A security contractor patrols residential compounds day and night with its own staff and pays for its own repairs. It needs an outdoor patrol robot on wheels that films what happens, shows notices on a screen and lets residents talk to the guard room. It works among children and parked cars, so anyone must be able to stop it by hand or by touch, with no software in between. One technician must be able to change a wheel on site in 15 minutes.

Staff tape on a card collection box and, for health campaigns, a face mask. The charging docks already stand. Each feeds a 48 V battery at 10 A through two sprung contacts, 76 mm apart and 181 mm above ground, which reach up to 35 mm past the robot's rearmost point.

The maker builds 120 a year. It has machining, sheet metal, welding, printing and assembly in house, and regular suppliers for castings, mouldings, formed plastics, extrusions, rubber, coatings and circuit boards.

| Target | Value |
|---|---|
| Top speed | at least 1.5 m/s |
| Patrol on one charge, at 0.8 m/s | 8 h |
| Slope | 15° |
| Step | 35 mm |
| Turning round | on a path 1.2 m wide |
| Width, length, height | at most 720, 1,100, 1,800 mm |
| Mass | at most 125 kg |
| Main camera | at least 1.3 m up; all round; 75° up and down; follows a runner at 5 m/s, 7 m away |
| Collection box, 370 × 230 × 213 mm | 5 kg |
| Person leaning on a side cover | 200 N |
| Protection | IP54 |
| Works cost | EUR 12,000, with at most EUR 40,000 of tooling |

# The design

**What slope, step and path ask of the wheels**

I plan for a robot of 100 kg and work the loads with 120, to leave room for the box and for growth; the check below shows that this room is used up. On 15° the wheels must push 120 × 9.81 × sin 15° = 305 N. The slope could only tip the robot if its centre of mass lay above 250 / tan 15° = 933 mm, with wheels 500 apart both ways. So the battery goes to the bottom.

The 1.2 m path decides the steering. A steered axle on a 500 wheelbase, turned 40°, leads the fixed one round a radius of 500 / tan 40° = 596 mm, and its circle is over 1.8 m. Two driven wheels with castors do turn on the spot. But with half the weight on the driven pair they need a grip of 0.54 on the slope, where four driven wheels need 0.27. Wet leaves decide for four driven wheels, steered by running the two sides at different speeds.

The price of that is scrubbing. Turning on the spot at a grip of 0.8 takes about 0.8 × 294 N × 0.71 × 0.125 m = 21 N m at each wheel. Load shifts between the wheels, and I estimate 26 N m on the two that bear most.

**Drives that leave room for the battery**

The wheels are bought, 250 × 80 with solid tyres. They meet a 35 mm edge at 44°; a 160 wheel would meet it at 56°. Hub motors would be compact, but a worn tyre would then mean a new motor. I keep wheel and drive apart: four M8 bolts free the wheel, and it leaves through its arch with 2 mm to spare at the tightest place when it hangs.

Each wheel has a sealed 250 W motor of 0.8 N m and a 25:1 reducer. At nine tenths efficiency that gives 18 N m continuously, and the reducer allows 40 at peak. The slope takes 305 × 0.125 / 4 = 9.5 N m. The motor's spring brake holds 1.3 × 25 = 32.5 N m. An in-line drive of this length would reach past the robot's middle and meet its opposite number. A right-angle reducer lays the motor along the arm and leaves 160 mm between the drives for the battery.

The axle is C45, turned and ground. It runs in two 6204 bearings in a turned aluminium hub, so the reducer carries torque only.

**Arms that stand sideways scrubbing**

Each wheel hangs on an arm with a level reach of 220 mm, which pivots near the robot's middle. A skidding tyre with twice its share of weight pushes sideways with 0.8 × 588 = 470 N, which is 103 N m at the pivot. A flat plate 92 × 8 would see 105 MPa; a 40 × 30 × 3 steel box sees about 30 from the same bending. The arm is therefore a sawn box with a laser-cut plate for the drive and a turned pivot tube, all welded.

The spring has 4 mm wire and six coils on a 38 mm mean diameter: 81,500 × 4⁴ / (8 × 38³ × 6) = 7.9 N/mm. Set 27 mm short, it carries 214 N. The damper's buffers end the travel at 25 mm each way.

**One welded frame, and covers that need no moulds**

The frame is 24 pieces of 30 × 30 × 2 S235 tube, sawn, drilled and welded in a jig, with laser-cut lugs. A bolted aluminium frame would be lighter but needs a bracket at every joint. The cost aim decides for welding. Pivot bores are finished after welding, since heat moves them. Shelves, trays and carriers are cut from 5052 sheet, and bent where they need flanges.

The tooling limit rules out injection moulds for covers of this size at 120 a year. Hood, hatch, side shells, bumper and rear fascia are vacuum-formed from ASA, which stands sunlight. Bumper and rear fascia share one tool and differ only in their cut-outs. Corner caps, tower and head shells need bosses, lips and ledges that forming can't give, so they are printed in ASA and painted. Lamp surrounds and sensor bezels are nylon powder prints, and the band and lenses are laser-cut acrylic, bent hot.

Steel studs hold the side shells. The longest, 202.6 mm of 14 mm bar, sees 200 × 202.6 / 269 mm³ = 151 MPa if a person's 200 N acts across its end.

**A camera above the car roofs**

An aluminium tube, 80 × 80 × 3 and 654 long, is the tower's spine. Screen, speakers, fixed cameras and video computer hang on it or on the shells round it, and the leads rise inside. In steel it would weigh 3 kg more, high up.

The head pans on a hollow stainless spindle and tilts on a hollow shaft that carries two turned pods, one for the zoom camera and one for an infrared lamp. Both axes run in pairs of 6805 bearings. The runner needs 5 / 7 rad/s = 41°/s; pan gives 60.

Two pods of 2 kg each, 132 mm out, have 0.07 kg m². Starting within a quarter of a second takes about 0.3 N m, besides seal drag, and the drive is rated at 2. I choose a worm and a 50-tooth bronze wheel over a belt, because a worm holds the head without current. A worm can't be driven back, though, so a child hanging on a pod would break teeth. Each wheel therefore slips on its hub at 6 N m, which is 240 N at the teeth.

**Stopping by touch**

Two stop buttons and a safety edge at each end open two relay channels. These cut the drive supply and the motor controllers' enables, and close the brakes. Edge and buffers give only 25 mm. So ultrasonic sensors, wired to the controllers with no computer between, hold the robot to 0.2 m/s within 1 m of an obstacle. It should stop from there in 18 mm. On dry ground braking takes 0.2² / (2 × 0.8 × 9.81) = 0.0025 m of that, so relays and brakes must act within 0.077 s; to be tested.

**Power and leads**

A bought 48 V, 40 Ah battery gives 0.9 × 1,920 Wh. It sits 25 mm forward of the middle, so that its lead has room to bend. I estimate 160 W on patrol. Charging strips lie 25 mm behind the crest of the rear safety edge. Motor leads have a slack loop at each arm. A slip ring passes power and data to the endless pan, and the pods' leads run through the tilt shaft. The base is open below, so its units are sealed.

**Building and repairing it**

Tray sides, arms, struts and wheels go on the coated frame first, then shelves and battery, mast, lidar, ends and hood. The head is built on the bench. The hatch and side shells come last, and off first. Behind the locked hatch are the main fuse, the fuse block, the battery's plug and a lever that frees all four brakes for pushing. On a stand, eight screws let the battery down on its belly plate.

**Check against the brief**

- Speed: met, 1.96 m/s at 150 rpm.
- Patrol time: met by the sum, 1,728 / 160 = 10.8 h with a new battery and 8.6 h at four fifths of its capacity; the 160 W is to be tested. For 8 h at that age the battery must hold 160 × 8 / (0.9 × 0.8) = 1,778 Wh. One of 30 Ah holds 1,440, and would last 8.1 h only while new. The 40 Ah weigh some 4 kg more and are 560 mm long, so the tray's lower flanges stand only beyond the battery's ends.
- Slope: met on torque and brakes. Nor does it tip: beside 40 kg of wheels, drives and battery at 130 mm, the rest would have to average 1,350 mm up to reach that 933.
- Step: to be tested. It takes 294 N × 87 mm = 26 N m at a front wheel. The belly's screw heads clear the ground by 54 mm and the edge by 19. With the springs fully in they are only 28 mm up and strike it, so the navigation computer must take steps at 0.2 m/s at most; if the springs still give 19 there, the belly must sit higher.
- Turning: met, the circle is 1,040 mm. Edges on the corners and a wider stance will enlarge it, which must be checked against the path's 1,200. The torque is above the drives' continuous 18 N m but under their peak, so it suits short turns only.
- Size: met, 648 × 990 × 1,600 mm.
- Mass: planned at 100 kg. The pieces add up to nearer 117, still inside the limit; to be weighed. What is still to be added must fit into the 8 kg left. With that and the box's 5 kg it may reach 130 kg, 8% over the 120 that I work the loads with, which drives, brakes and arms can bear.
- Camera: met for height (1,477 mm), endless pan and 90° of tilt each way. Tracking is to be tested.
- Box: missed. It rests on the lidar and is taped to the tower, and it hides the lowest 74 mm of the screen, so notices must stay above that. As drawn, its back is cut away to fit the tower, and its middle lies some 30 mm ahead of the lidar's top, so only tape keeps it from tipping. A bracket on the tower must carry it uncut.
- Film, notices, talk and mask: cameras, infrared lamp, screen, speakers, microphone and router are in; night range and speech outdoors are to be tested. The mask, 150 mm wide, fits between the pods.
- Leaning: the studs hold, at 151 of S235's 235 MPa; their welds to the 2 mm tube walls are to be worked out, and these and the covers are to be tested.
- IP54: to be tested.
- Dock: met, strips at 181 mm and 76 apart, 25 mm in where the contacts reach 35. They are 16 mm tall, which takes up the few millimetres that the springs give with load.
- Wheel change in 15 minutes, and stopping by hand: to be tested.
- Stopping by touch: missed. The edges cover nose and tail out to 218 mm each side, not the corners or flanks. Edges on the same two channels must cover these too, without barring the wheels' way out; at 20 mm thick they make the robot 688 mm wide. No buffers lie behind them, so near obstacles and in turns the robot must go slowly enough to stop within their own give.
- Cost: not costed, nor is the tooling; both must be priced before release. Formed and printed covers, one tool for both ends, and the welded frame serve it.

Some weak spots remain. The tower hides over 100° of the lidar's view to the rear, where the robot backs onto its dock, so a line lidar like the nose's must look out of the tail. After a bump the robot stands until the edge is free or someone pushes it clear. Whoever is pinned can't wait for the hatch's key: a second brake release, which closes when let go, must be within anyone's reach. On 15° the freed robot, with the box, pushes downhill with up to 130 × 9.81 × sin 15° = 330 N, so this release must sit in a handle by which two adults can hold it back; to be tried on the slope. The hood comes off only after the tower. And a push at 1.5 m tips the robot at 117 × 9.81 × 0.25 / 1.5 = 191 N, or less once the springs lean. Among children that won't do: the wheels must stand further apart both ways, within 720 × 1,100 mm with the edges on, and the springs must let it lean less either way. How far is to be worked out against a leaning person's 200 N. Beside 20 mm edges the wheels can stand 360 − 20 − 40 = 300 mm from the middle, and 117 × 9.81 × 0.3 / 1.5 = 230 N leaves little for leaning.

The model that follows doesn't yet have the edges on corners and flanks with the speeds that suit them, the second brake release, the wider stance, the springs that lean less, the tail's line lidar or the box's bracket, and I won't release it without them.

design.py (build123d, millimetres) builds the pieces and their assembly, and ends with product, the parts list, where each made piece names the folder of its shop programs. Its other words: bodies: what moves as one, the first standing still; joins: how the copies of a body hold; joints: a tree, each at 0 in the pose drawn; stops: copies that meet at the end of a range; loops: pins that close a linkage; couples: gears, screws, belts and cables; rolls: how it runs on the floor; springs: their two ends; cables: drawn only; order: each copy with the way it comes from, and how far; show: about six seconds of the product at work; along: threaded on before the wire is fixed; carries: the load of its use; yearly: how many are made in a year; spec: the ratings, loads, sizes and flows of such a product; drives: what moves each axis; tools: tool points with their payload. Part 1 of 5:

FILE: design.py
"""Outdoor security patrol robot: four sprung skid-steer wheels, a display tower and a pan-tilt head. It faces -y."""
import math
from functools import cache

from build123d import *


# ---- base skin
BASE_END = 475  # half the length
BASE_SIDE, SKIN, GAP = 316, 3.4, 2
SKIRT_Z, NOSE_Z, BELT_Z, BROW_TOP = 98, 262, 277, 308
BASE_ARCS = [(635, 35), (255, 55), (1100, 16)]  # radius and sweep of the side profile, from the nose over the deck
CROWN_R, CREASE_X, SEAM_X, SHOULDER_R = 1000, 227, 249, 92
FLANK_R, FLANK_Z = 1500, 410
CORNER_X, CORNER_Y = BASE_SIDE + 1 - SHOULDER_R, BASE_END - 125
SCOOP_R, SCOOP_Z = 400, 707
DECK_SEAM_Y = 93
CORNER_SEAM_Y, ARCH_R, ARCH_Y = 320, 131, 247  # a wheel comes out through its arch, standing or hanging, with all covers on
LAMP_ANGLE, LAMP_Z, LAMP_W, LAMP_H, LAMP_FLOOR = 42, 222, 104, 72, 70
LENS_FROM, LENS_TO, LENS_H, LENS_T = -21, 31, 62, 3  # degrees round the corner, from the lamp's axis
LAMP_BOARD_U, LAMP_SCREW, PLUG_POCKET = 6, 18, 11
OVAL_X, OVAL_Z, SONAR_D = 172, 308, 18
STOP_X, STOP_Y, PANEL_HOLE = 180, 200, 22.5  # hole for 22 mm panel devices, IEC 60947-5-1
PANEL_KEY = (3.2, 13)  # the same standard's notch against turning: width, and reach from the hole's middle
LOCK_Z, LOCK_GRIP, LOCK_PIN, CAM_REACH, CAM_T, LOCK_SQUARE = 322, 39, 15, 30, 3, 8  # the hatch's cam lock
STRIKE_W, STRIKE_T, STRIKE_Z, STRIKE_SCREW, STRIKE_CLEAR = 56, 2, 245, (18, 255), 16
FORK_SLOT, FORK_SIDE, SHOULDER = 6.4, 1, (6, 10)  # the hatch's lugs are forks that slide onto shoulder screws
SHELL_HOLE, SHELL_WASHER = 7.5, (15, 1.2)  # the holes let the side shells grow in the sun

# ---- bumpers
FASCIA_Z, FASCIA_X = 80, CREASE_X - 0.5
RECESS_DRAFT = 15
SLOT_Z, SLOT_W, SLOT_H = 258, 56, 11
STRIP_Z, STRIP_X, STRIP_LEAD_Z = 147, 218, 156
SONAR_X, FASCIA_SCREW_X, RECESS_Z, NOSE_BOLT_X = 156, 189, 213, 80
CARRIER_T, CARRIER_X, CARRIER_Z, CARRIER_DEPTH, CARRIER_BEND = 3, CREASE_X + 1, (88, 280), 38, 4
CORNER_SCREWS = [(-412, 120), (-412, 246)]  # y, z
BUFFER_X, BUFFER_STUD, BUFFER_POST_Z, HUB_Z = 90, 18, 130, 125
DROP_X, DROP_Z, DROP_SCREW, DROP_DOWN, DROP_WINDOW = 176, 252, 15, 25, 14  # the drop sensors look ahead and 25 degrees down
# The charge strips lie behind the rear fascia's face, 25 behind the crest of its safety edge; the dock's sprung contacts reach in to them
CHARGE_Z, CHARGE_X, CHARGE_W, CHARGE_H, CHARGE_DEPTH, CHARGE_STUD, CHARGE_T, CHARGE_POST, LUG_BARREL = 181, 38, 140, 22, 28, 18, 4, 40, 10

# ---- frame of 30 x 30 x 2 tube
TUBE, TUBE_WALL = 30, 2
HALF = TUBE / 2
RAIL_X, RAIL_Z, END_X, END_Y = 95, 220, 140, 420
POST_X, POST_Y = 135, 130
UPPER_X, UPPER_Z, UPPER_Y = POST_X + TUBE, 400, 390
TOP_X, TOP_Z = 60, 645
OUTRIGGER_L, STUD_D, STUD_Y, TOP_STUD_LEAN, PIVOT_BORE, DAMPER_BORE = 95, 14, 280, 6, 16, 8.2
CARRIER_Y = END_Y + HALF
RECESS_Y = CARRIER_Y + CARRIER_T + SKIN
LUG_T, PIVOT_LUG_T, LUG_SCREW_Y, LUG_SCREW_Z = 5, 8, 370, 610
PANEL_H, PANEL_T, SWITCH_X, RELEASE_X = 50, 3, 60, -80  # the switch panel closes the upper rails' rear ends, behind the locked hatch
RIVET_NUT, RIVET_PLAIN = {4: 6, 5: 7, 6: 9, 8: 11}, 4.5  # hole for each thread; the thread begins below the wall and the upset bulge
CLINCH_NUT = {3: (4.2, 6.3, 1.5), 4: (5.4, 7.9, 2), 5: (6.4, 8.7, 2), 6: (8.7, 11, 4)}  # hole, body and height for each thread
GUARD_X, GUARD_Y, GUARD_Z, GUARD_T, GUARD_SCREW_X = (190, 308), (147, 185, 395), 290, 2, 197
TRAY_X, TRAY_Z, TRAY_Y, TRAY_T, TRAY_SCREW_Y = 73, 60, 350, 2, (-325, -60, 60, 325)
BELLY_T, BELLY_FLANGE = 3, (45, 310)  # the tray's lower flanges begin at this x and y, clear of the battery
BELLY_SCREWS = [(s * 57, y) for s in (-1, 1) for y in (-338, -320, 320, 338)]
BATTERY, BATTERY_Y, BATTERY_SCREW_X = (135, 560, 138), -25, 45  # it sits forward of the middle, so that its lead has room to bend
BATTERY_GLAND, GLAND_D, GLAND_L = (30, BATTERY_Y + BATTERY[1] / 2, 60), 24, 16  # it passes between the tray's flanges
BATTERY_PLUG_X, BATTERY_PLUG_D, BATTERY_PLUG_H, PLUG_THREAD = -18, 36, 55, (30, 10)
BATTERY_SCREWS = [(s * BATTERY_SCREW_X, BATTERY_Y + y) for s in (-1, 1) for y in (-220, 220)]
SHELF_T, SHELF_Y, SHELF_SCREW_Y, DECK_Y, DECK_SCREW_Y, CONTROLLER_X = 4, 390, (-370, 370), 110, (-85, 85), 54
COMPUTER_AT, SAFETY_AT = (-87, -45), (81, -40)
SHELF_Z, DECK_Z = RAIL_Z + HALF + SHELF_T, UPPER_Z + HALF + SHELF_T

# ---- wheels and suspension
WHEEL_D, WHEEL_W, RIM_D, WHEEL_X, WHEEL_Y = 250, 80, 170, 250, 250
AXLE_Z = WHEEL_D / 2
# The arms are long, so that traction moves little load between the wheels: 175 / 220 of it. Turning on the spot at a grip of 0.8,
# the two wheels that bear most take 26 N m each, and the body rises 7.
ARM_RUN, ARM_RISE, ARM_X, ARM_T = 220, 50, 180, 8
PIVOT_Y, PIVOT_Z = WHEEL_Y - ARM_RUN, AXLE_Z + ARM_RISE
# Each arm is a capped box section, with the drive's plate welded along its outer side; it begins clear of the reducer, and is notched to the pivot tube.
ARM_BOX, ARM_WALL, ARM_BOX_FROM, ARM_NOTCH, ARM_LAP = (40, 30), 3, 42, 10, 80
ARM_BOX_L = round(math.hypot(ARM_RUN, ARM_RISE) - ARM_BOX_FROM - ARM_NOTCH, 1)
PIVOT_X, PIVOT_L, PIVOT_D, BOSS_L, BOSS_COLLAR, SLEEVE_L = 122, 72, 42, 18, 2, 12
FORK_PLAY = 3  # between pivot tube and outer lug; the sleeve slides in that lug and takes it up
EAR_RISE, DAMPER_L, STROKE, SPRING_L, SPRING_FREE, SPRING_D, SPRING_WIRE, SPRING_COILS, SEAT_RISE = 60, 175, 25, 110, 137, 42, 4, 6, 30
FLANGE_PCD, FLANGE_PILOT, FLANGE_SQUARE = 70, 50, 60  # 60 mm servo flange
HUB_X, HUB_L = ARM_X + ARM_T, 67
BEARING_X = (196, 232)
WHEEL_FLANGE_X, RIM_WEB_X, RIM_WEB, WHEEL_PCD = 246, 270, 6, 70
AXLE_X, AXLE_END, AXLE_TIP, KEYWAY_TOP = 150, 274, 294, 12.8
AXLE_COLLAR = 3  # it stands clear of the reducer's output, so that the hub's bearings alone place the axle
AXLE_KEYS = [(5, 25, 171, 14), (6, 20, 260, 20)]  # DIN 6885 width, length, middle, shaft
MOTOR_X, MOTOR_RUN, REDUCER_L, WHEEL_RATIO, LOOP_X, MOTOR_PLUG = 110, 62, 100, 25, 176, 34

# ---- tower
TOWER_Y, WALL = 50, 3
MAST, MAST_WALL, PLATE_T, MAST_FOOT, MAST_WINDOW = 80, 3, 8, 160, 25
MAST_BOLTS = [(x, y) for x in (-TOP_X, TOP_X) for y in (-45, 45)]
LIDAR_Y, LIDAR_Z, LIDAR_D, LIDAR_H, PEDESTAL_D, PEDESTAL_SCREW, LIDAR_PLATE_T, LIDAR_PLUG = -78, 716, 103, 72, 80, 34, 4, 16
RING_D, RING_H, DECK_PLAY, LIDAR_DOWEL = 104, 20, 3, 44.5  # the pale ring under the lidar passes the hood with play all round
LIDAR_PIN_L, LIDAR_PIN_IN = 10, 6  # the length of the lidar's pins, and how deep they sit in the pedestal
DIAMOND_SHANK, DIAMOND_D, DIAMOND = 3.98, 3.95, (3.2, 5)  # the diamond pin's shank, its head over the lands, and the diagonals of its flanks
SEAM, FOAM = 1.4, 2  # foam tape in the seams of tower and head: gap, and thickness before it is squeezed
WAIST_W, WAIST_D, WAIST_R, WAIST_SCREW_X, WAIST_SCREW_Z = 244, 140, 65, 108, 790
TOWER_Z, BAND_Z, CAP_Z, CAP_TOP = 835, 1222, 1320, 1340
TOWER_W, TOWER_D, TOWER_R = 260, 204, 70
SCREEN_W, SCREEN_Y, SCREEN_TOP, SCREEN_Z = 254, -88, 1210, 1050
BEZEL, PICTURE, COVER_GLASS = (230, 290), (186, 246), (185, 245)
GLASS_LEDGE, GLASS_TAPE = 4, 1.1  # the cover glass lies on foam tape on a sunk ledge, so that the shell can grow in the sun
DISPLAY, DISPLAY_BOSSES = (210, 272, 26), [(x, z) for x in (-115, 115) for z in (-40, 40)]
VESA = [(x, z) for x in (-37.5, 37.5) for z in (-37.5, 37.5)]  # VESA 75
TOWER_SCREW_X, TOWER_SCREW_Z = 119, (875, 1180)
TOWER_HOLE, TOWER_SLOT = 4.8, 5.5  # ISO 273 coarse; the upper two are upright slots, as the halves shrink unequally
BUTTON_X, BUTTON_Z, SPEAKER_Z, VIDEO_Z, MAST_WINDOW_Z = 40, 875, 960, 1060, 915
CAMERA_Z, CAMERA_EARS, CAMERA_SPACER, LENS_HOLE = 1272, 22, 28, 25
CAP_SCREW_X, SOUND_Y = 90, 18
BOX, BOX_Y = (370, 230, 213), -250

# ---- head
HEAD_Z, FOOT_D, FOOT_H, FOOT_FLOOR, FOOT_PCD, SPINDLE_PCD = 1330, 143, 36, 12, 100, 44
NECK_D, TABLE_Z, TILT_Z, HEAD_TOP = 152, 1390, 1477, 1600
HEAD_W, HEAD_FRONT, HEAD_BACK, ROOF_R = 156, -78, 84, 105
WINDOW_W, WINDOW_Z, WINDOW_TOP, HEAD_SCREW_Z = 130, 1462, 1568, 1438
POD_X, POD_D, POD_BORE, POD_FRONT, POD_BACK, POD_FLAT, PANE_D = 132, 105, 90, -90, 75, 49, 88
POD_RIM = (100, 3)  # the thin outer ring of a pod's face: bore and height
WIPER_DROP, WIPER_ANGLE, BLADE = 30.5, 60, (12, 49)
# The wiper's arm is a leaf spring, bent 3 degrees further than it sits: it presses with 1 N on a pin, an M3 screw in the middle of the blade's holder,
# which rocks to lie evenly on the glass. Dry, the blade drags 0.025 N m
LEAF_T, LEAF_W, LEAF_ROOT, LEAF_SLOPE, LEAF_FREE, LEAF_R, LEAF_CURL, LEAF_HUB = 0.4, 4, 7, 6, 3, 1.6, 300, 5
BLADE_PIN, RUBBER_H, LIP_BEND, HOLDER = (3, 10), 3.2, 0.2, (4, 3)
GLASS_D, GLASS_T = 42, 3
LAMP_LENSES = [(x, z) for x in (-10.5, 10.5) for z in (-21, 0, 21)]
# inside the head
SHAFT_D, SHAFT_FLAT, TABLE_T, TABLE_BOSS = 25, 11.5, 8, 36
CHEEK_X, CHEEK_T, CHEEK_W, CHEEK_TOP, CHEEK_SCREW_Y = 56, 14, 64, 1532, 18
MODULE, TEETH, WORM_D, WORM_L, WHEEL_HUB, WHEEL_FACE, BACKLASH = 1, 50, 16, 22, 18, 10, 0.1
LEAD_ANGLE = math.degrees(math.atan(MODULE / WORM_D))
WORM_CENTRES, WORM_RISE = round((MODULE * TEETH / math.cos(math.radians(LEAD_ANGLE)) + WORM_D) / 2, 2), WHEEL_HUB + WHEEL_FACE / 2
CLUTCH = (32, 34, 8)  # tolerance ring between a worm wheel and its hub: bore, outside, width
WHEEL_WASHER, CLIP_GROOVE = (42, 1.5), (23.9, 1.3)  # a washer and a DIN 471 clip keep wheel and ring on the hub while it slips
CLIP_Z = WHEEL_HUB + WHEEL_FACE + WHEEL_WASHER[1]
DOWEL, DOWEL_SLIP, CARRIER_DOWELS, CHEEK_DOWEL_Y = 4, 4.02, [(-8, -13), (-8, 21)], 9
MOTOR_FACE, BEARING_FACE, CARRIER_SCREW, NEMA_PITCH = 31, -24, 10, 31  # NEMA 17
STOP_PIN, PAN_HOME, TILT_HOME = (24, 5), 30, 40
HUB_D, SET_SCREW_Z, COLLAR_PIN_Z, WORM_SCREW_Z = 38, 10, 5, 19
POD_HUB_X, POD_HUB_D, POD_SCREWS, POD_CAP_PCD = 71, 50, [(y, z) for y in (-16, 16) for z in (-10, 10)], 97.5
POD_SINK, FOOT_GROOVE, DRAIN_Z, RETAINER_T = 5.5, (139.2, 3, 7), 14.5, 2
POD_PILOT, POD_PILOT_L, POD_LOCK = 30, 9, 19
BAFFLE_T, APERTURE, LENS_D, SERVO_SCREW, WIPER_REACH = 8, 32, 40, 14.5, 17
RETAINER_SCREWS = [(-8.5, -8.5), (8.5, 8.5)]
SLED_T, SLED_W, SLED_DROP, SLED_SCREW, POD_SPIGOT, IR_BOARD_Y = 2, 44, 22.5, 12, 7, -69
HEAD_BOARD, HEAD_BOARD_Z, HEAD_BOARD_HOLE = (138, 76), 1492, 32
SAFETY_BOARD, SAFETY_HOLES = (120, 96), [(x, y) for x in (-55, 55) for y in (-43, 43)]
SAFETY_BOX, SAFETY_WALL, SAFETY_BOSS, SAFETY_LID, SAFETY_SEAL = (150, 110, 70), 4, 16, 8, (2, 1.6)  # the seal's thickness, and its groove's depth
SAFETY_LID_SCREWS, SOCKET_ROWS, SOCKET_IN, SOCKET_OUT = [(x, y) for x in (-69.5, 69.5) for y in (-49.5, 49.5)], (34, 56), 8, 14
BEARINGS = {"6204": (20, 47, 14), "6300": (10, 35, 11), "6805": (25, 37, 7), "625": (5, 16, 5)}  # bore, outside, width
BOARD_T, IR_PLUG, FACE_SOCKET = 1.6, (-29, 0), (-42, -16.5)
# Each of the safety board's plugs lies behind a sealed socket in the box's front or left wall: place along that wall, and row
SAFETY_FRONT = {"supply": (-40, 0), "CAN": (-16, 0), "drives": (12, 0), "computer": (-40, 1), "nose": (0, 1)}
SAFETY_LEFT = {"contactor 1": (-24, 0), "contactor 2": (0, 0), "head": (24, 0), "stop right": (-24, 1), "tail": (0, 1), "stop left": (24, 1)}
SAFETY_PLUGS = {**{name: (x, -35 + 10 * row) for name, (x, row) in SAFETY_FRONT.items()}, **{name: (54 - 10 * row, y) for name, (y, row) in SAFETY_LEFT.items()}}
HEAD_PLUGS = {"tilt home": (-34, -26), "pan home": (-14, -26), "slip ring": (10, -26), "pan motor": (40, -26),
              "face": (-42, 31), "camera": (-20, 31), "wiper": (2, 31), "lamp": (16, 31), "tilt motor": (38, 31)}

X, Y, Z = Vector(1, 0, 0), Vector(0, 1, 0), Vector(0, 0, 1)
SIDES = (1, -1)
CUT, KEEP = Mode.SUBTRACT, Mode.INTERSECT
BASED = (Align.CENTER, Align.CENTER, Align.MIN)
FIT = 0.02  # bearing seats are this much under their rings
PITCH = {2: 0.4, 3: 0.5, 4: 0.7, 5: 0.8, 6: 1, 8: 1.25, 10: 1.5}


# ================================================================ features

def at(point, z=Z, x=None):
    """The place with its origin at point and its z axis along z."""
    return Plane(Vector(point), x_dir=x, z_dir=z).location


def ring(pcd, count, start=0):
    return [(pcd / 2 * math.cos(a), pcd / 2 * math.sin(a)) for a in (math.radians(start + 360 * k / count) for k in range(count))]


def block(x, y, z, mode=Mode.ADD):
    """A box over three ranges; a single number is a half width."""
    spans = [sorted(v) if isinstance(v, tuple) else (-v, v) for v in (x, y, z)]
    add(Solid.make_box(*(b - a for a, b in spans), Plane(tuple(a for a, _ in spans))), mode=mode)


def rods(d, starts, way, length, mode=Mode.ADD):
    add([Solid.make_cylinder(d / 2, length, Plane(Vector(p), z_dir=way)) for p in starts], mode=mode)


def holes(d, starts, way, depth):
    rods(d, starts, way, depth, CUT)


def blind_taps(d, starts, way, depth):
    """Blind tapped holes: the thread, and the tap drill with its point below it."""
    core, end = round((d - PITCH[d]) * 20 + 0.01) / 20, depth + 3 * PITCH[d]
    shape = Solid.revolve(half_section((0, 0), (d, 0), (d, depth), (core, depth), (core, end), (0, end + 0.3 * core)), 360, Axis.Z)
    add([at(p, way) * shape for p in starts], mode=CUT)


def blind_holes(d, starts, way, depth):
    """Blind reamed holes, with the drill's point below them."""
    shape = Solid.revolve(half_section((0, 0), (d, 0), (d, depth), (0, depth + 0.3 * d)), 360, Axis.Z)
    add([at(p, way) * shape for p in starts], mode=CUT)


def half_section(*corners):
    """Half the section of a round piece through (diameter, z) corners; a third number is a chamfer."""
    points, out = [Vector(c[0] / 2, 0, c[1]) for c in corners], []
    for k, (p, c) in enumerate(zip(points, corners)):
        out += [p + (q - p).normalized() * c[2] for q in (points[k - 1], points[(k + 1) % len(points)])] if len(c) > 2 else [p]
    return Face(Wire.make_polygon(out))


def turn(*corners, mode=Mode.ADD):
    revolve(half_section(*corners), Axis.Z, mode=mode)


def facing(y=0, z=0):
    """A sketch plane as seen from the front: x to the right, z up, and its normal toward -y."""
    return Plane((0, y, z), X, -Y)


def bent_strip(points, thickness, radius):
    """The section of a bent sheet whose middle runs through the corner points."""
    with BuildSketch() as strip:
        with BuildLine():
            FilletPolyline(*points, radius=radius + thickness / 2)
        trace(line_width=thickness)
    return strip.sketch


def square_tube(length, across=TUBE, wall=TUBE_WALL):
    with BuildSketch() as section:
        RectangleRounded(across, across, 1.5 * wall)
        RectangleRounded(across - 2 * wall, across - 2 * wall, 0.5 * wall, mode=CUT)
    extrude(section.sketch, length)


# ================================================================ skin of the base

def base_line(inset=0):
    """Side profile on the centre plane, as (y, z)."""
    with BuildLine() as line:
        last = Line((-BASE_END + inset, 20), (-BASE_END + inset, NOSE_Z))
        for radius, angle in BASE_ARCS:
            last = JernArc(last @ 1, last % 1, radius - inset, -angle)
        left = 180 - sum(angle for _, angle in BASE_ARCS)
        last = JernArc(last @ 1, last % 1, (BASE_END - inset - (last @ 1).X) / (1 - math.cos(math.radians(left))), -left)
        Line(last @ 1, (BASE_END - inset, 20))
    return line.wire()


def crown_y(x, inset=0):
    return CROWN_R - BASE_END - math.sqrt((CROWN_R - inset) ** 2 - x * x)


def base_section(inset):
    """Plan of the nose: crown, crease, margin of the hood and shoulder."""
    crease = Vector(CREASE_X, crown_y(CREASE_X))
    seam = Vector(SEAM_X, -CORNER_Y - math.sqrt(SHOULDER_R**2 - (SEAM_X - CORNER_X) ** 2))
    with BuildSketch() as section:
        with BuildLine():
            ThreePointArc((-crease.X, crease.Y), (0, -BASE_END), crease)
            margin = Line(crease, seam)
            shoulder = RadiusArc(seam, (CORNER_X + SHOULDER_R, -CORNER_Y), -SHOULDER_R)
            side = Line(shoulder @ 1, shoulder @ 1 + (0, 30))
            mirror([margin, shoulder, side], Plane.YZ)
            Line(side @ 1, (-(side @ 1).X, (side @ 1).Y))
        make_face()
        if inset:
            offset(amount=-inset, kind=Kind.INTERSECTION)
    return section.sketch


@cache
def base_body(inset=0):
    """The base as one solid, or the room that lies inset inside it."""
    with BuildPart() as body:
        sweep(Pos(0, 0, 20) * base_section(inset), path=Plane.YZ * base_line())
        with BuildSketch(Plane.YZ):
            with BuildLine():
                core = base_line(135)
                add(core)
                Line(core @ 0, core @ 1)
            make_face()
        extrude(amount=BASE_SIDE + 1 - inset, both=True)
        with BuildSketch(Plane.XZ):  # flanks, leaning in toward the deck
            with BuildLine():
                low = Line((BASE_SIDE - inset, 0), (BASE_SIDE - inset, FLANK_Z))
                flank = JernArc(low @ 1, (0, 1), FLANK_R - inset, 16)
                mirror([low, flank], Plane.YZ)
                for end in (low @ 0, flank @ 1):
                    Line(end, (-end.X, end.Y))
            make_face()
        extrude(amount=600, both=True, mode=KEEP)
        with BuildSketch(Plane.XZ):  # hollow in the deck, round the lidar
            with BuildLine():
                scoop = CenterArc((0, SCOOP_Z + SCOOP_R), SCOOP_R + inset, 240, 60)
                Line(scoop @ 0, scoop @ 1)
            make_face()
        extrude(amount=400, both=True, mode=CUT)
    return body.part


def base_skin():
    add(base_body())
    add(base_body(SKIN), mode=CUT)


def on_skin(start, way):
    """The place on the base's skin that a line from outside meets; z looks out."""
    point, normal = min(base_body().find_intersection_points(Axis(start, way)), key=lambda hit: (hit[0] - Vector(start)).length)
    return at(point, normal, (X - normal * normal.X).normalized())


def way_of(place):
    return Plane(place).z_dir


def pierce(d, places):
    for place in places:
        holes(d, [place.position + way_of(place) * 5], -way_of(place), 15)


OVALS = [on_skin((s * OVAL_X, -600, OVAL_Z), Y) for s in SIDES]
STOPS = [on_skin((s * STOP_X, STOP_Y, 900), -Z) for s in SIDES]
LOCK = on_skin((0, 600, LOCK_Z), -Y)  # its y points down
LOCK_PIN_PLACE = LOCK * Pos(LOCK_PIN, 0, 0)
FLANK_WAY = X.rotate(Axis.Y, -TOP_STUD_LEAN)


def on_flank(y, inset=0):
    """The place of an upper shell screw on the left flank, or so far inside it; z looks out."""
    return at(Vector(BASE_SIDE - FLANK_R, y, FLANK_Z) + FLANK_WAY * (FLANK_R - inset), FLANK_WAY, FLANK_WAY.cross(Y))


SHELL_SCREWS = [at((BASE_SIDE, y, z), X) for y, z in ((-STUD_Y, UPPER_Z), (STUD_Y, UPPER_Z), (0, RAIL_Z))] + [on_flank(s * POST_Y) for s in SIDES]


def deck_openings():
    with BuildSketch() as openings:
        with Locations((0, LIDAR_Y)):
            Circle(RING_D / 2 + DECK_PLAY)
        with Locations((0, TOWER_Y + 6)):  # notch for the mast
            RectangleRounded(MAST + 6, MAST + 18, 1.5 * MAST_WALL + 3)
    return openings.sketch


def make_hood():
    with BuildPart() as hood:
        base_skin()
        block(SEAM_X, (-500, DECK_SEAM_Y), (BELT_Z, 800), KEEP)
        extrude(Pos(0, 0, 650) * deck_openings(), 100, mode=CUT)
        pierce(SONAR_D + 1, OVALS)
    return hood.part


def make_hatch():  # unlocked, it slides off to the rear
    with BuildPart() as hatch:
        base_skin()
        block(SEAM_X, (DECK_SEAM_Y + GAP, 500), (BELT_Z, 800), KEEP)
        pierce(PANEL_HOLE, [*STOPS, LOCK])
        pierce(3.2, [LOCK_PIN_PLACE])
    return hatch.part


def make_seam_seal():  # on the hatch's front edge; 3 thick, squeezed to 2 by the hood
    with BuildPart() as seal:
        base_skin()
        block(SEAM_X, (DECK_SEAM_Y + GAP - 3, DECK_SEAM_Y + GAP), (BELT_Z, 800), KEEP)
    return seal.part


def wheel_arches():
    with BuildSketch() as arches:
        with Locations(*[(s * ARCH_Y, AXLE_Z) for s in SIDES]):
            Circle(ARCH_R)
            Rectangle(2 * ARCH_R, AXLE_Z, align=(Align.CENTER, Align.MAX))
    return arches.sketch


def side_outline():
    """The side shell as seen from the side, in (y, z): notches for the corner caps, arches for the wheels."""
    with BuildSketch() as outline:
        with Locations((0, SKIRT_Z)):
            Rectangle(1000, 700, align=(Align.CENTER, Align.MIN))
        with Locations(*[(s * (CORNER_SEAM_Y - 1 + 100), BROW_TOP + 1) for s in SIDES]):
            RectangleRounded(200, 400, 6, align=(Align.CENTER, Align.MAX), mode=CUT)
        add(wheel_arches(), mode=CUT)
    return outline.sketch


def handed(part, side):
    return part if side > 0 else mirror(part, Plane.YZ)


@cache
def make_side_shell(side=1):
    with BuildPart() as shell:
        base_skin()
        extrude(Plane.YZ.offset(SEAM_X + GAP) * side_outline(), 100, mode=KEEP)
        pierce(SHELL_HOLE, SHELL_SCREWS)
    return handed(shell.part, side)


def make_side_seal(side):  # on a side shell's edge; 2.8 thick, squeezed to 2 by hood and hatch
    with BuildPart() as seal:
        base_skin()
        block((SEAM_X + GAP - 2.8, SEAM_X + GAP), 500, (BROW_TOP + 1, 800), KEEP)
    return handed(seal.part, side)


def make_cover_lug(end, high, side):  # bonded inside hood (end -1) or hatch (end 1) while it sits on a jig of the frame
    x, y, z = (POST_X + HALF, POST_Y, LUG_SCREW_Z) if high else (UPPER_X + HALF, LUG_SCREW_Y, UPPER_Z)
    x += FORK_SIDE * (end > 0)
    with BuildPart() as lug:
        if high:
            block((x, x + 45), (end * (y - 22), end * (y + 22)), (z, 800))
        else:
            block((x, x + 45), (end * y, end * 500), (z - 22, z + 22))
        add(base_body(SKIN + 6), mode=CUT)
        if high:
            block((x, x + 8), (end * (y - 22), end * (y + 22)), (z - 12, 800))
        else:
            block((x, x + 8), (end * (y - 12), end * 500), (z - 22, z + 22))
        add(base_body(SKIN), mode=KEEP)
        tip = lug.part.bounding_box()
        land = (500, (0, tip.max.Z - 0.6)) if high else (max(-tip.min.Y, tip.max.Y) - 0.6, 800)
        block(500, *land, KEEP)  # a land on the sharp corner
        if end < 0:
            holes(6, [(x, -y, z)], X, 8)
        else:
            with BuildSketch(Plane.YZ.offset(x)):
                mouth, half = y - (22 if high else 12), FORK_SLOT / 2
                with Locations((y, z)):
                    Circle(half)
                Polygon((y, z + half), (mouth + 5, z + half), (mouth, z + half + 3), (mouth, z - half - 3), (mouth + 5, z - half), (y, z - half), align=None)
            extrude(amount=8, mode=CUT)
    return handed(lug.part, side)


def make_sensor_bezel():
    with BuildPart() as bezel:
        for rise, length, width in ((-1, 62, 30), (5, 54, 26), (8, 40, 22.5)):
            with BuildSketch(Plane.XY.offset(rise)):
                Ellipse(length / 2, width / 2)
        loft()
        add(Solid.make_sphere(CROWN_R, Plane((0, 0, -CROWN_R), Y, X)), mode=CUT)
        holes(SONAR_D, [(0, 0, 9)], -Z, 12)
        holes(SONAR_D + 2.4, [(0, 0, 9)], -Z, 3)
    return bezel.part


# ---- corners and lamps: the lamp's own x runs outward round the corner, y is up, z shines out

LAMP_WAY = Vector(math.sin(math.radians(LAMP_ANGLE)), -math.cos(math.radians(LAMP_ANGLE)), 0)
LAMP = at((CORNER_X, -CORNER_Y, LAMP_Z), LAMP_WAY, Z.cross(LAMP_WAY))
LAMP_PLUG, *LAMP_SCREWS = [(LAMP * Pos(LAMP_BOARD_U, k * LAMP_SCREW, LAMP_FLOOR)).position for k in (0, 1, -1)]


def brow():
    """The bead over a lamp, which grows out of the corner toward the side."""
    with BuildPart() as bead:
        with BuildSketch(Plane.XZ.shift_origin((CORNER_X + 7, 0, BROW_TOP - 24)).offset(CORNER_Y)):
            with BuildLine():
                bulge = ThreePointArc((SHOULDER_R - 10, 23), (SHOULDER_R, 0), (SHOULDER_R - 10, -23))
                Line(bulge @ 0, bulge @ 1)
            make_face()
        revolve(axis=Axis((CORNER_X + 7, -CORNER_Y, 0), Z))
        block((SEAM_X + 6, 330), (-500, -CORNER_SEAM_Y), (0, 400), KEEP)
    return bead.part


@cache
def make_corner_cap(side=1):
    with BuildPart() as cap:
        add(brow())
        add(base_body())
        block((CARRIER_X, 330), (crown_y(CARRIER_X) + 1.2, -CORNER_SEAM_Y), (FASCIA_Z, BROW_TOP), KEEP)
        add(corner_room(), mode=CUT)
        block((0, SEAM_X + GAP), 500, (BELT_Z - GAP, 400), CUT)
        extrude(Plane.YZ.offset(SEAM_X) * wheel_arches(), 100, dir=X, mode=CUT)
        with Locations((0, -CORNER_SEAM_Y, BROW_TOP)):
            Box(700, 6, 6, rotation=(45, 0, 0), mode=CUT)
        with BuildSketch(Plane(LAMP).offset(LAMP_FLOOR)):
            RectangleRounded(LAMP_W, LAMP_H, 6)
        extrude(amount=40, mode=CUT)
        holes(15, [LAMP_PLUG], -LAMP_WAY, PLUG_POCKET)  # closed pocket for the board's plug, with a hole for its grommet
        holes(8, [LAMP_PLUG], -LAMP_WAY, PLUG_POCKET + WALL)
        holes(2.3, LAMP_SCREWS, -LAMP_WAY, 9)
        holes(6, [(CARRIER_X, y, z) for y, z in CORNER_SCREWS], X, 10)
    return handed(cap.part, side)


def corner_room():
    """The hollow of a corner cap, less its flange, its bosses and the lamp's pocket."""
    with BuildPart() as room:
        add(base_body(SKIN))
        block((CARRIER_X - 1, CARRIER_X + 4), (-500, CORNER_SCREWS[0][0] + 8), 400, CUT)
        rods(14, [(CARRIER_X, y, z) for y, z in CORNER_SCREWS], X, 12, CUT)
        with BuildSketch(Plane(LAMP).offset(LAMP_FLOOR - 6)):
            RectangleRounded(LAMP_W + 8, LAMP_H + 8, 10)
        extrude(amount=40, mode=CUT)
        rods(21, [LAMP_PLUG], -LAMP_WAY, PLUG_POCKET + WALL, CUT)
        rods(8, LAMP_SCREWS, -LAMP_WAY, 11, CUT)
    return room.part


def lens_sector(inner, outer, height, spare=0):
    """A piece of ring about the corner's axis, over the lens's angle."""
    face = Plane.YZ * Pos(0, (inner + outer) / 2) * Rectangle(height, outer - inner, mode=Mode.PRIVATE).face()
    return Rot(0, LENS_FROM - spare, 0) * Solid.revolve(face, LENS_TO - LENS_FROM + 2 * spare, Axis.Y)


def make_lamp_surround():
    seat = lens_sector(SHOULDER_R - LENS_T - 0.1, SHOULDER_R + 5, LENS_H + 0.8, 0.3)
    with BuildPart() as surround:
        with BuildSketch(Plane.XY.offset(LAMP_FLOOR)):
            RectangleRounded(LAMP_W - 0.6, LAMP_H - 0.6, 6)
            with Locations((LAMP_BOARD_U + 1, 0)):
                RectangleRounded(70, LENS_H - 6, 3, mode=CUT)
        extrude(amount=30)
        rods(2 * SHOULDER_R, [(0, -50, 0)], Y, 100, KEEP)
        add(seat, mode=CUT)
    return surround.part


def make_lamp_lens():
    strip = lens_sector(SHOULDER_R - LENS_T, SHOULDER_R, LENS_H)
    with BuildPart() as lens:
        add(strip)
    return lens.part


def bare_board(outline, hole_d, places):
    with BuildPart() as board:
        extrude(outline, BOARD_T)
        holes(hole_d, places, Z, BOARD_T)
    return board.part


LAMP_BOARD, LAMP_BOARD_HOLES = (56, 50), [(0, s * LAMP_SCREW) for s in SIDES]


def make_lamp_board():
    return bare_board(RectangleRounded(*LAMP_BOARD, 3), 3.2, LAMP_BOARD_HOLES)


# ---- bumper and rear fascia, formed on one tool

def recess_floors():
    with BuildSketch() as floors:
        Polygon((-112, 211), (112, 211), (98, 233), (-98, 233), align=None)
        for s in SIDES:
            Polygon(*[(s * x, z) for x, z in ((144, 197), (204, 197), (204, 229), (136, 229))][::s], align=None)
        fillet(floors.vertices(), 7)
    return floors.sketch


@cache
def fascia_body(inset=0):
    """The bumper as one solid with its three recesses, or the plug that lies inset inside it."""
    lean = math.radians(RECESS_DRAFT)
    floors = [offset(f, inset * (1 - math.sin(lean)) / math.cos(lean)).face() if inset else f for f in recess_floors().faces()]
    with BuildPart() as body:
        with BuildSketch(Plane.XY.offset(FASCIA_Z - 15)):
            with BuildLine():
                wide = FASCIA_X + 15
                crown = ThreePointArc((-wide, crown_y(wide, inset)), (0, crown_y(0, inset)), (wide, crown_y(wide, inset)))
                Polyline(crown @ 1, (wide, 5 - CARRIER_Y), (-wide, 5 - CARRIER_Y), crown @ 0)
            make_face()
        extrude(amount=BELT_Z - FASCIA_Z + 30)
        extrude([facing(inset - RECESS_Y) * f for f in floors], 40, dir=-Y, taper=-RECESS_DRAFT, mode=CUT)
        front = max(body.faces().filter_by(GeomType.CYLINDER), key=lambda f: f.area)
        fillet([e for w in front.inner_wires() for e in w.edges()], SKIN + 1 - inset)
        fillet([e for f in body.faces().filter_by(Plane.XZ) if abs(f.center().Y - inset + RECESS_Y) < 0.01 for e in f.edges()], 1 + inset)
    return body.part


def fascia_windows(rear):
    with BuildSketch() as windows:
        if rear:
            with Locations((0, CHARGE_Z)):
                RectangleRounded(CHARGE_W + 2, CHARGE_H + 2, 4)
        else:
            with Locations((0, SLOT_Z)):
                SlotOverall(SLOT_W, SLOT_H)
    return windows.sketch


FASCIA_HOLES = {SONAR_D: [(s * SONAR_X, RECESS_Z) for s in SIDES], 5.5: [(s * FASCIA_SCREW_X, RECESS_Z) for s in SIDES],
                12: [(s * NOSE_BOLT_X, RAIL_Z) for s in SIDES], 6: [(0, STRIP_LEAD_Z)], DROP_WINDOW: [(s * DROP_X, DROP_Z - 3) for s in SIDES]}


def make_fascia(rear=False):
    with BuildPart() as fascia:
        add(fascia_body())
        add(fascia_body(SKIN), mode=CUT)
        block(FASCIA_X, (-500, SKIN - RECESS_Y), (FASCIA_Z, BELT_Z - GAP), KEEP)
        extrude(facing(-RECESS_Y - 5) * fascia_windows(rear), 40, mode=CUT)
        for d, places in FASCIA_HOLES.items():
            holes(d, [(x, -500, z) for x, z in places], Y, 70)
    return fascia.part


def pair(x, z):
    return [(s * x, z) for s in SIDES]


CARRIER_NUTS = {4: pair(56, HUB_Z), 5: pair(FASCIA_SCREW_X, RECESS_Z)}  # thread and (x, z) of each clinch nut in a carrier's web


def carrier_holes(rear):
    """Diameter and (x, z) of each hole in a carrier's web."""
    both = {6.6: pair(NOSE_BOLT_X, RAIL_Z) + pair(BUFFER_X, STRIP_Z), 20: pair(SONAR_X, RECESS_Z), 12: [(0, STRIP_LEAD_Z)], 10: pair(DROP_X, DROP_Z), 4.5: [p for s in SIDES for p in pair(DROP_X + s * DROP_SCREW, DROP_Z)],
            **{CLINCH_NUT[d][0]: places for d, places in CARRIER_NUTS.items()}}
    if rear:
        return {**both, 4.5: both[4.5] + pair(8, CHARGE_Z), 12: both[12] + pair(CHARGE_X, CHARGE_Z), CLINCH_NUT[5][0]: CARRIER_NUTS[5] + pair(*STRIKE_SCREW)}
    return {**both, 4.5: both[4.5] + pair(22, SLOT_Z), 14: [(0, SLOT_Z)]}


def make_carrier(rear=False):  # a tray: its long flanges lead a push on a corner into the frame's end tube
    x, y, (low, high) = CARRIER_X - CARRIER_T / 2, -CARRIER_Y - CARRIER_T / 2, CARRIER_Z
    relief, lip = CARRIER_BEND + 2 * CARRIER_T, y + CARRIER_DEPTH
    plan = bent_strip([(-x, lip), (-x, y), (x, y), (x, lip)], CARRIER_T, CARRIER_BEND)
    channel = bent_strip([(lip, low + CARRIER_T / 2), (y, low + CARRIER_T / 2), (y, high - CARRIER_T / 2), (lip, high - CARRIER_T / 2)], CARRIER_T, CARRIER_BEND)
    with BuildPart() as carrier:
        extrude(Pos(0, 0, low + relief) * plan, high - low - 2 * relief, dir=Z)
        extrude(Plane.YZ * channel, CARRIER_X - relief, both=True)
        for d, places in carrier_holes(rear).items():
            holes(d, [(u, -CARRIER_Y, z) for u, z in places], -Y, CARRIER_T)
        holes(5.5, [(-CARRIER_X, v, z) for v, z in CORNER_SCREWS], X, 2 * CARRIER_X)
    return carrier.part


def make_safety_edge():
    with BuildPart() as edge:
        with BuildSketch(Plane.YZ):
            with Locations((-CROWN_R - 10, STRIP_Z)):
                outer = Rectangle(20, 30)
                fillet(outer.vertices().group_by(Axis.X)[0], 11)
                RectangleRounded(11, 18, 5, mode=CUT)
        half = math.degrees(math.asin(STRIP_X / (CROWN_R + 20)))
        revolve(axis=Axis.Z, revolution_arc=2 * half)
        add(Pos(0, CROWN_R - BASE_END) * Rot(0, 0, -half) * edge.part, mode=Mode.REPLACE)
    return edge.part


def make_buffer():  # its stud clamps the carrier to a post of the frame
    with BuildPart() as buffer:
        turn((0, -BUFFER_STUD), (6, -BUFFER_STUD), (6, 0), (25, 0), (20, 28, 3), (0, 28))
    return buffer.part


def make_charge_block():  # stands on the carrier
    with BuildPart() as insulator:
        with BuildSketch():
            RectangleRounded(CHARGE_W, CHARGE_H, 4)
        extrude(amount=CHARGE_DEPTH)
        studs = [(s * (CHARGE_X + k * CHARGE_STUD), 0, 0) for s in SIDES for k in SIDES]
        holes(4.5, studs, Z, CHARGE_DEPTH)
        holes(9, studs, Z, CHARGE_DEPTH - 6)
        holes(9, ring(2 * CHARGE_X, 2), Z, CHARGE_DEPTH)
        holes(18.5, ring(2 * CHARGE_X, 2), Z, 2.4)
        holes(5, [(s * 8, 0, 0) for s in SIDES], Z, 11)
    return insulator.part


def make_charge_strip():
    with BuildPart() as strip:
        with BuildSketch():
            RectangleRounded(56, 16, 4)
        extrude(amount=CHARGE_T)
        holes(4, [(s * CHARGE_STUD, 0, 0) for s in SIDES], Z, CHARGE_T)
        holes(5, [(0, 0, 0)], Z, CHARGE_T)
    return strip.part


def make_charge_post():  # its shoulder bears on the strip and its far end on the lug, with no plastic between
    return make_round((0, -CHARGE_T), (5, -CHARGE_T, 0.5), (5, 0), (8, 0), (8, CHARGE_POST), (5, CHARGE_POST), (5, CHARGE_POST - 10), (0, CHARGE_POST - 10))


def make_ring_lug():  # bent, with its barrel beside the screw
    with BuildPart() as lug:
        with BuildSketch():
            SlotCenterPoint((LUG_BARREL / 2, 0), (0, 0), 10)
            Circle(2.65, mode=CUT)
        extrude(amount=1)
        rods(6.5, [(LUG_BARREL, 0, 1)], Z, 10)
    return lug.part


def make_drop_sensor():  # its back lies on z = 0
    with BuildPart() as sensor:
        with BuildSketch():
            RectangleRounded(2 * DROP_SCREW + 12, 18, 4)
        extrude(amount=10)
        rods(10, [(0, 2, 5)], Z.rotate(Axis.X, DROP_DOWN), 12)
        rods(8, [(0, 0, 0)], -Z, 6)
        holes(4, ring(2 * DROP_SCREW, 2), Z, 8)
    return sensor.part


# ================================================================ frame
# Each tube runs along its own z from 0; its rivet nuts sit at (x, y, z, thread), on the face that (x, y) lies in.

RAIL_L, UPPER_L, POST_L, TOP_RAIL_L = 2 * END_Y - TUBE, 2 * UPPER_Y, TOP_Z - RAIL_Z - TUBE, 2 * POST_Y - TUBE
TUBES = {
    "Rail": (RAIL_L, [(0, HALF, RAIL_L / 2 + y, 5) for y in SHELF_SCREW_Y] + [(0, -HALF, RAIL_L / 2 + y, 5) for y in TRAY_SCREW_Y]),
    "End tube": (2 * END_X, [(0, HALF, END_X + s * NOSE_BOLT_X, 6) for s in SIDES]),
    "Buffer post": (RAIL_Z - HALF - BUFFER_POST_Z, [(0, HALF, STRIP_Z - BUFFER_POST_Z, 6)]),
    "Cross tube": (2 * RAIL_X - TUBE, []),
    "Outrigger": (OUTRIGGER_L, [(HALF, 0, GUARD_SCREW_X - RAIL_X - HALF, 5)]),
    "Post": (POST_L, [(HALF, 0, LUG_SCREW_Z - RAIL_Z - HALF, 5)]),
    "Upper rail": (UPPER_L, [(0, HALF, UPPER_Y + y, 5) for y in DECK_SCREW_Y] + [(HALF, 0, UPPER_Y + s * LUG_SCREW_Y, 5) for s in SIDES]),
    "Top tube": (2 * POST_X + TUBE, []),
    "Top rail": (TOP_RAIL_L, [(0, HALF, TOP_RAIL_L / 2 + TOWER_Y + y, 8) for y in (MAST_BOLTS[0][1], MAST_BOLTS[1][1])]),
}
TIP_HOLE = 6  # for the tips of the controllers' and the computer's screws
TIP_HOLES = {"Cross tube": [(0, HALF, RAIL_X - HALF + s * CONTROLLER_X) for s in SIDES], "Upper rail": [(0, HALF, UPPER_Y + COMPUTER_AT[1])]}


def make_tube(name):
    length, nuts = TUBES[name]
    with BuildPart() as tube:
        square_tube(length)
        for x, y, z, thread in nuts:
            holes(RIVET_NUT[thread], [(x, y, z)], Vector(-x, -y, 0), 4)
        if name in TIP_HOLES:
            holes(TIP_HOLE, TIP_HOLES[name], -Y, 4)
    return tube.part


STUD_L = {"Short stud": BASE_SIDE - SKIN - UPPER_X - HALF, "Long stud": BASE_SIDE - SKIN - RAIL_X - HALF,
          "Top stud": (on_flank(0, SKIN).position.X - POST_X - HALF) / FLANK_WAY.X}


def make_stud(name):  # a top stud stands square to the leaning flank, on a mitred foot
    with BuildPart() as stud:
        rods(STUD_D, [(0, 0, -STUD_D)], Z, STUD_L[name] + STUD_D)
        split(bisect_by=Plane((0, 0, 0), z_dir=Z.rotate(Axis.Y, -TOP_STUD_LEAN * (name == "Top stud"))))
        blind_taps(5, [(0, 0, STUD_L[name])], -Z, 12)
    return stud.part


def make_pivot_lug():  # hangs from two outriggers, and carries the pivots of a front and a rear arm
    top, end, eye = RAIL_Z - HALF - PIVOT_Z, POST_Y + HALF, PIVOT_BORE
    with BuildPart() as lug:
        with BuildSketch() as outline:
            Polygon((end, top), (-end, top), (-end, top - HALF), (-PIVOT_Y - eye, -eye), (PIVOT_Y + eye, -eye), (end, top - HALF), align=None)
            fillet(outline.vertices().group_by(Axis.Y)[0], 20)
            with Locations(*ring(2 * PIVOT_Y, 2)):
                Circle(PIVOT_BORE / 2, mode=CUT)
        extrude(amount=PIVOT_LUG_T / 2, both=True)
    return lug.part


def make_pivot_boss():  # welded into the inner lug; its collar bears on the bearing's inner ring
    shank = PIVOT_BORE - 0.1
    return make_round((10, 0), (20, 0, 1), (20, BOSS_COLLAR), (shank, BOSS_COLLAR), (shank, BOSS_L, 0.5), (10, BOSS_L))


def make_damper_lug():
    with BuildPart() as lug:
        with BuildSketch():
            Circle(13)
            Rectangle(26, UPPER_Z + 5 - AXLE_Z - EAR_RISE - DAMPER_L, align=(Align.CENTER, Align.MIN))
            Circle(DAMPER_BORE / 2, mode=CUT)
        extrude(amount=LUG_T / 2, both=True)
    return lug.part


def make_switch_panel():  # its holes are keyed, so that neither isolator nor brake release can turn
    with BuildPart() as panel:
        with BuildSketch():
            RectangleRounded(2 * UPPER_X + TUBE, PANEL_H, 3)
            with Locations((SWITCH_X, 0), (RELEASE_X, 0)):
                Circle(PANEL_HOLE / 2, mode=CUT)
                Rectangle(*PANEL_KEY, align=(Align.CENTER, Align.MAX), mode=CUT)
        extrude(amount=PANEL_T)
    return panel.part


PEDESTAL_DOWELS = ring(2 * PEDESTAL_SCREW, 2, 45)


def make_lidar_plate():
    with BuildPart() as plate:
        with BuildSketch():
            RectangleRounded(2 * TOP_X + 10, 76, 5)
            Circle(24, mode=CUT)
        extrude(amount=LIDAR_PLATE_T)
        holes(5.5, ring(2 * PEDESTAL_SCREW, 2), Z, LIDAR_PLATE_T)
        holes(DOWEL_SLIP, PEDESTAL_DOWELS, Z, LIDAR_PLATE_T)
    return plate.part


def make_tray_side():
    x, low, high = TRAY_X - TRAY_T / 2, TRAY_Z + TRAY_T / 2, RAIL_Z - HALF - TRAY_T / 2
    section = bent_strip([(BELLY_FLANGE[0], low), (x, low), (x, high), (RAIL_X + 8, high)], TRAY_T, TRAY_T)
    with BuildPart() as side:
        extrude(facing() * section, TRAY_Y, both=True)
        holes(5.5, [(RAIL_X, y, high - 2) for y in TRAY_SCREW_Y], Z, 4)
        block(TRAY_X + 1, BELLY_FLANGE[1], (0, TRAY_Z + 3 * TRAY_T), CUT)
        holes(CLINCH_NUT[5][0], [(u, v, TRAY_Z) for u, v in BELLY_SCREWS], Z, TRAY_T)
    return side.part


def make_mudguard():  # lies on two outriggers, and keeps both wheels' spray from the electrics
    low, high = RAIL_Z + HALF + GUARD_T / 2, GUARD_Z + GUARD_T / 2
    half = list(zip(GUARD_Y, (low, high, high)))
    section = bent_strip([(-y, z) for y, z in half[::-1]] + half, GUARD_T, GUARD_T)
    with BuildPart() as guard:
        extrude(Plane.YZ.offset(GUARD_X[0]) * section, GUARD_X[1] - GUARD_X[0], dir=X)
        for end, radius in ((-1, 50), (0, 6)):
            fillet([e for e in guard.edges().filter_by(Axis.Z).group_by(Axis.X)[end] if abs(e.center().Y) > GUARD_Y[2] - 1], radius)
        holes(5.5, [(GUARD_SCREW_X, s * POST_Y, low - GUARD_T) for s in SIDES], Z, 2 * GUARD_T)
    return guard.part


def make_belly_plate():  # carries the battery; with the battery unplugged and the robot on a stand, both come down between the drives
    with BuildPart() as plate:
        with BuildSketch():
            RectangleRounded(2 * TRAY_X, 2 * TRAY_Y, 5)
        extrude(amount=BELLY_T)
        holes(6.6, BATTERY_SCREWS, Z, BELLY_T)
        holes(5.5, BELLY_SCREWS, Z, BELLY_T)
    return plate.part

# ================================================================ bought electrics
# length, width, height, sockets as (x, y, z) on a side or on top; each has two ears along its length for M4 screws

UNITS = {
    "Motor controller": (84, 76, 34, [(x, 38, 16) for x in (-24, 0, 24)] + [(x, 0, 34) for x in (-24, 0, 24)]),
    "Converter": (100, 52, 30, [(-30, 0, 30), (-10, 0, 30), (30, 0, 30)]),
    "Contactor": (56, 50, 58, [(-15, 0, 58), (15, 0, 58), (15, -16, 58), (-15, 16, 58)]),  # in, out, coil with mirror contact, tab on the input
    "Precharge resistor": (50, 28, 16, [(-15, 0, 16), (15, 0, 16)]),
    "Fuse holder": (70, 26, 30, [(-22, 0, 30), (22, 0, 30)]),
    "Bus block": (130, 34, 26, [(x, y, 26) for x in range(-54, 55, 18) for y in (-8, 8)]),
    "Battery socket": (70, 48, 26, [(26, -15, 26), (10, -12, 26), (26, 0, 26), (26, 15, 26), (10, 12, 26)]),  # plus, minus, CAN, charge plus, charge minus
    "Stop distributor": (150, 28, 22, [(x, 0, 22) for x in range(-68, 69, 17)]),  # its trunk in the middle, then the controllers' enables, then the brakes
    "Inertial unit": (44, 40, 18, [(0, 20, 9)]),
    "Computer": (140, 110, 52, [(x, 0, 52) for x in range(-54, 55, 18)]),
    "Ethernet switch": (110, 56, 28, [(x, 0, 28) for x in range(-45, 46, 18)]),
    "Router": (100, 56, 26, [(-20, -14, 26), (0, -14, 26), (20, -14, 26)]),
    "Junction box": (96, 46, 22, [(x, y, 22) for x in range(-36, 37, 18) for y in (-11, 11)]),
    "Fan": (76, 76, 28, [(0, 38, 14)]),
    "Video computer": (140, 110, 42, [(x, s * 55, 22) for s in SIDES for x in range(-54, 55, 18)]),
    "Speaker": (84, 66, 60, [(0, 33, 20)]),
}
EAR, EAR_T, SOCKET = 8, 3, 5
SHELF_UNITS = {  # x, y, turn
    "Motor controller": [(sx * CONTROLLER_X, sy * 80, -90 * sx) for sy in (-1, 1) for sx in SIDES],
    "Converter": [(x, -270, 90) for x in (-60, 0, 60)],
    "Inertial unit": [(0, -160, 180)],
    "Bus block": [(0, 170, 0)],
    "Contactor": [(-76, 244, -90), (-23, 244, -90)],
    "Precharge resistor": [(22, 244, -90)],
    "Fuse holder": [(62, 244, -90)],
    "Battery socket": [(-34, 325, 0)],
    "Stop distributor": [(0, 0, 90)],
}
DECK_UNITS = {"Computer": [(*COMPUTER_AT, 0)], "Ethernet switch": [(-80, 72, 0)], "Router": [(80, 72, 0)]}
SHELF_WINDOW, WINDOW_D = (50, 325), 56  # the battery's plug goes down through the window
ROUTER_ANTENNAS = [(x, 14, 26) for x in (-39, -13, 13, 39)]


def socket_way(name, point):
    return Z if point[2] == UNITS[name][2] else Y * math.copysign(1, point[1])


def ears(name):
    return [(s * (UNITS[name][0] / 2 + EAR), 0) for s in SIDES]


def make_unit(name):
    length, width, height, sockets = UNITS[name]
    with BuildPart() as unit:
        with BuildSketch():
            RectangleRounded(length, width, 4)
        extrude(amount=height)
        chamfer(unit.edges().group_by(Axis.Z)[-1], 1)
        with BuildSketch():
            RectangleRounded(length + 4 * EAR, min(width, 30) - 4, 4)
        extrude(amount=EAR_T)
        holes(4.5, ears(name), Z, EAR_T)
        if width > 50 and name not in ("Router", "Speaker", "Ethernet switch", "Fan"):  # cooling fins
            for y in range(12, width // 2 - 5, 7):
                for s in SIDES:
                    block(length / 2 - 6, (s * y, s * (y + 4)), (height - 5, height), CUT)
        if name == "Speaker":
            turn((56, height), (20, height - 14), (0, height - 10), (0, height), mode=CUT)
        if name == "Fan":  # inlet in its face, outlet upward
            turn((20, EAR_T + 2), (54, EAR_T + 2), (54, height), (20, height), mode=CUT)
            block((0, length / 2), (-34, -14), (EAR_T + 2, height - 3), CUT)
        if name == "Router":
            holes(6, ROUTER_ANTENNAS, -Z, 8)
        if name == "Battery socket":
            holes(PLUG_THREAD[0], [(BATTERY_PLUG_X, 0, height)], -Z, PLUG_THREAD[1] + 2)
        for p in sockets:
            rods(11, [p], socket_way(name, p), SOCKET)
    return unit.part


def unit_screws(units):
    return [(Pos(x, y) * Rot(0, 0, a) * Pos(e)).position for name, places in units.items() for x, y, a in places for e in ears(name)]


def make_power_shelf():
    with BuildPart() as shelf:
        with BuildSketch():
            RectangleRounded(2 * RAIL_X + TUBE, 2 * SHELF_Y, 8)
            with Locations(SHELF_WINDOW):
                Circle(WINDOW_D / 2, mode=CUT)
        extrude(amount=-SHELF_T)
        holes(5.5, [(s * RAIL_X, y) for s in SIDES for y in SHELF_SCREW_Y], -Z, SHELF_T)
        holes(4, unit_screws(SHELF_UNITS), -Z, SHELF_T)
    return shelf.part


SAFETY_BOX_SCREWS = [(SAFETY_AT[0] + x, SAFETY_AT[1] + y) for x, y in SAFETY_HOLES]


def make_computer_shelf():
    with BuildPart() as shelf:
        with BuildSketch():
            RectangleRounded(2 * UPPER_X + TUBE, 2 * DECK_Y, 8)
        extrude(amount=-SHELF_T)
        holes(5.5, [(s * UPPER_X, y) for s in SIDES for y in DECK_SCREW_Y], -Z, SHELF_T)
        holes(4, unit_screws(DECK_UNITS), -Z, SHELF_T)
        holes(4.5, SAFETY_BOX_SCREWS, -Z, SHELF_T)
    return shelf.part


def make_safety_board():
    return bare_board(RectangleRounded(*SAFETY_BOARD, 3), 3.2, SAFETY_HOLES)


SAFETY_SOCKETS = ([at((x, -SAFETY_BOX[1] / 2, SOCKET_ROWS[row]), -Y) for x, row in SAFETY_FRONT.values()]
                  + [at((SAFETY_BOX[0] / 2, y, SOCKET_ROWS[row]), X) for y, row in SAFETY_LEFT.values()])


def box_room(grow=0):
    """Plan of the safety box's inside; the lid's screws stand in its corners, outside the seal."""
    with BuildSketch() as room:
        Rectangle(SAFETY_BOX[0] - 2 * SAFETY_WALL, SAFETY_BOX[1] - 2 * SAFETY_WALL)
        chamfer(room.vertices(), 12)
        if grow:
            offset(amount=grow)
    return room.sketch
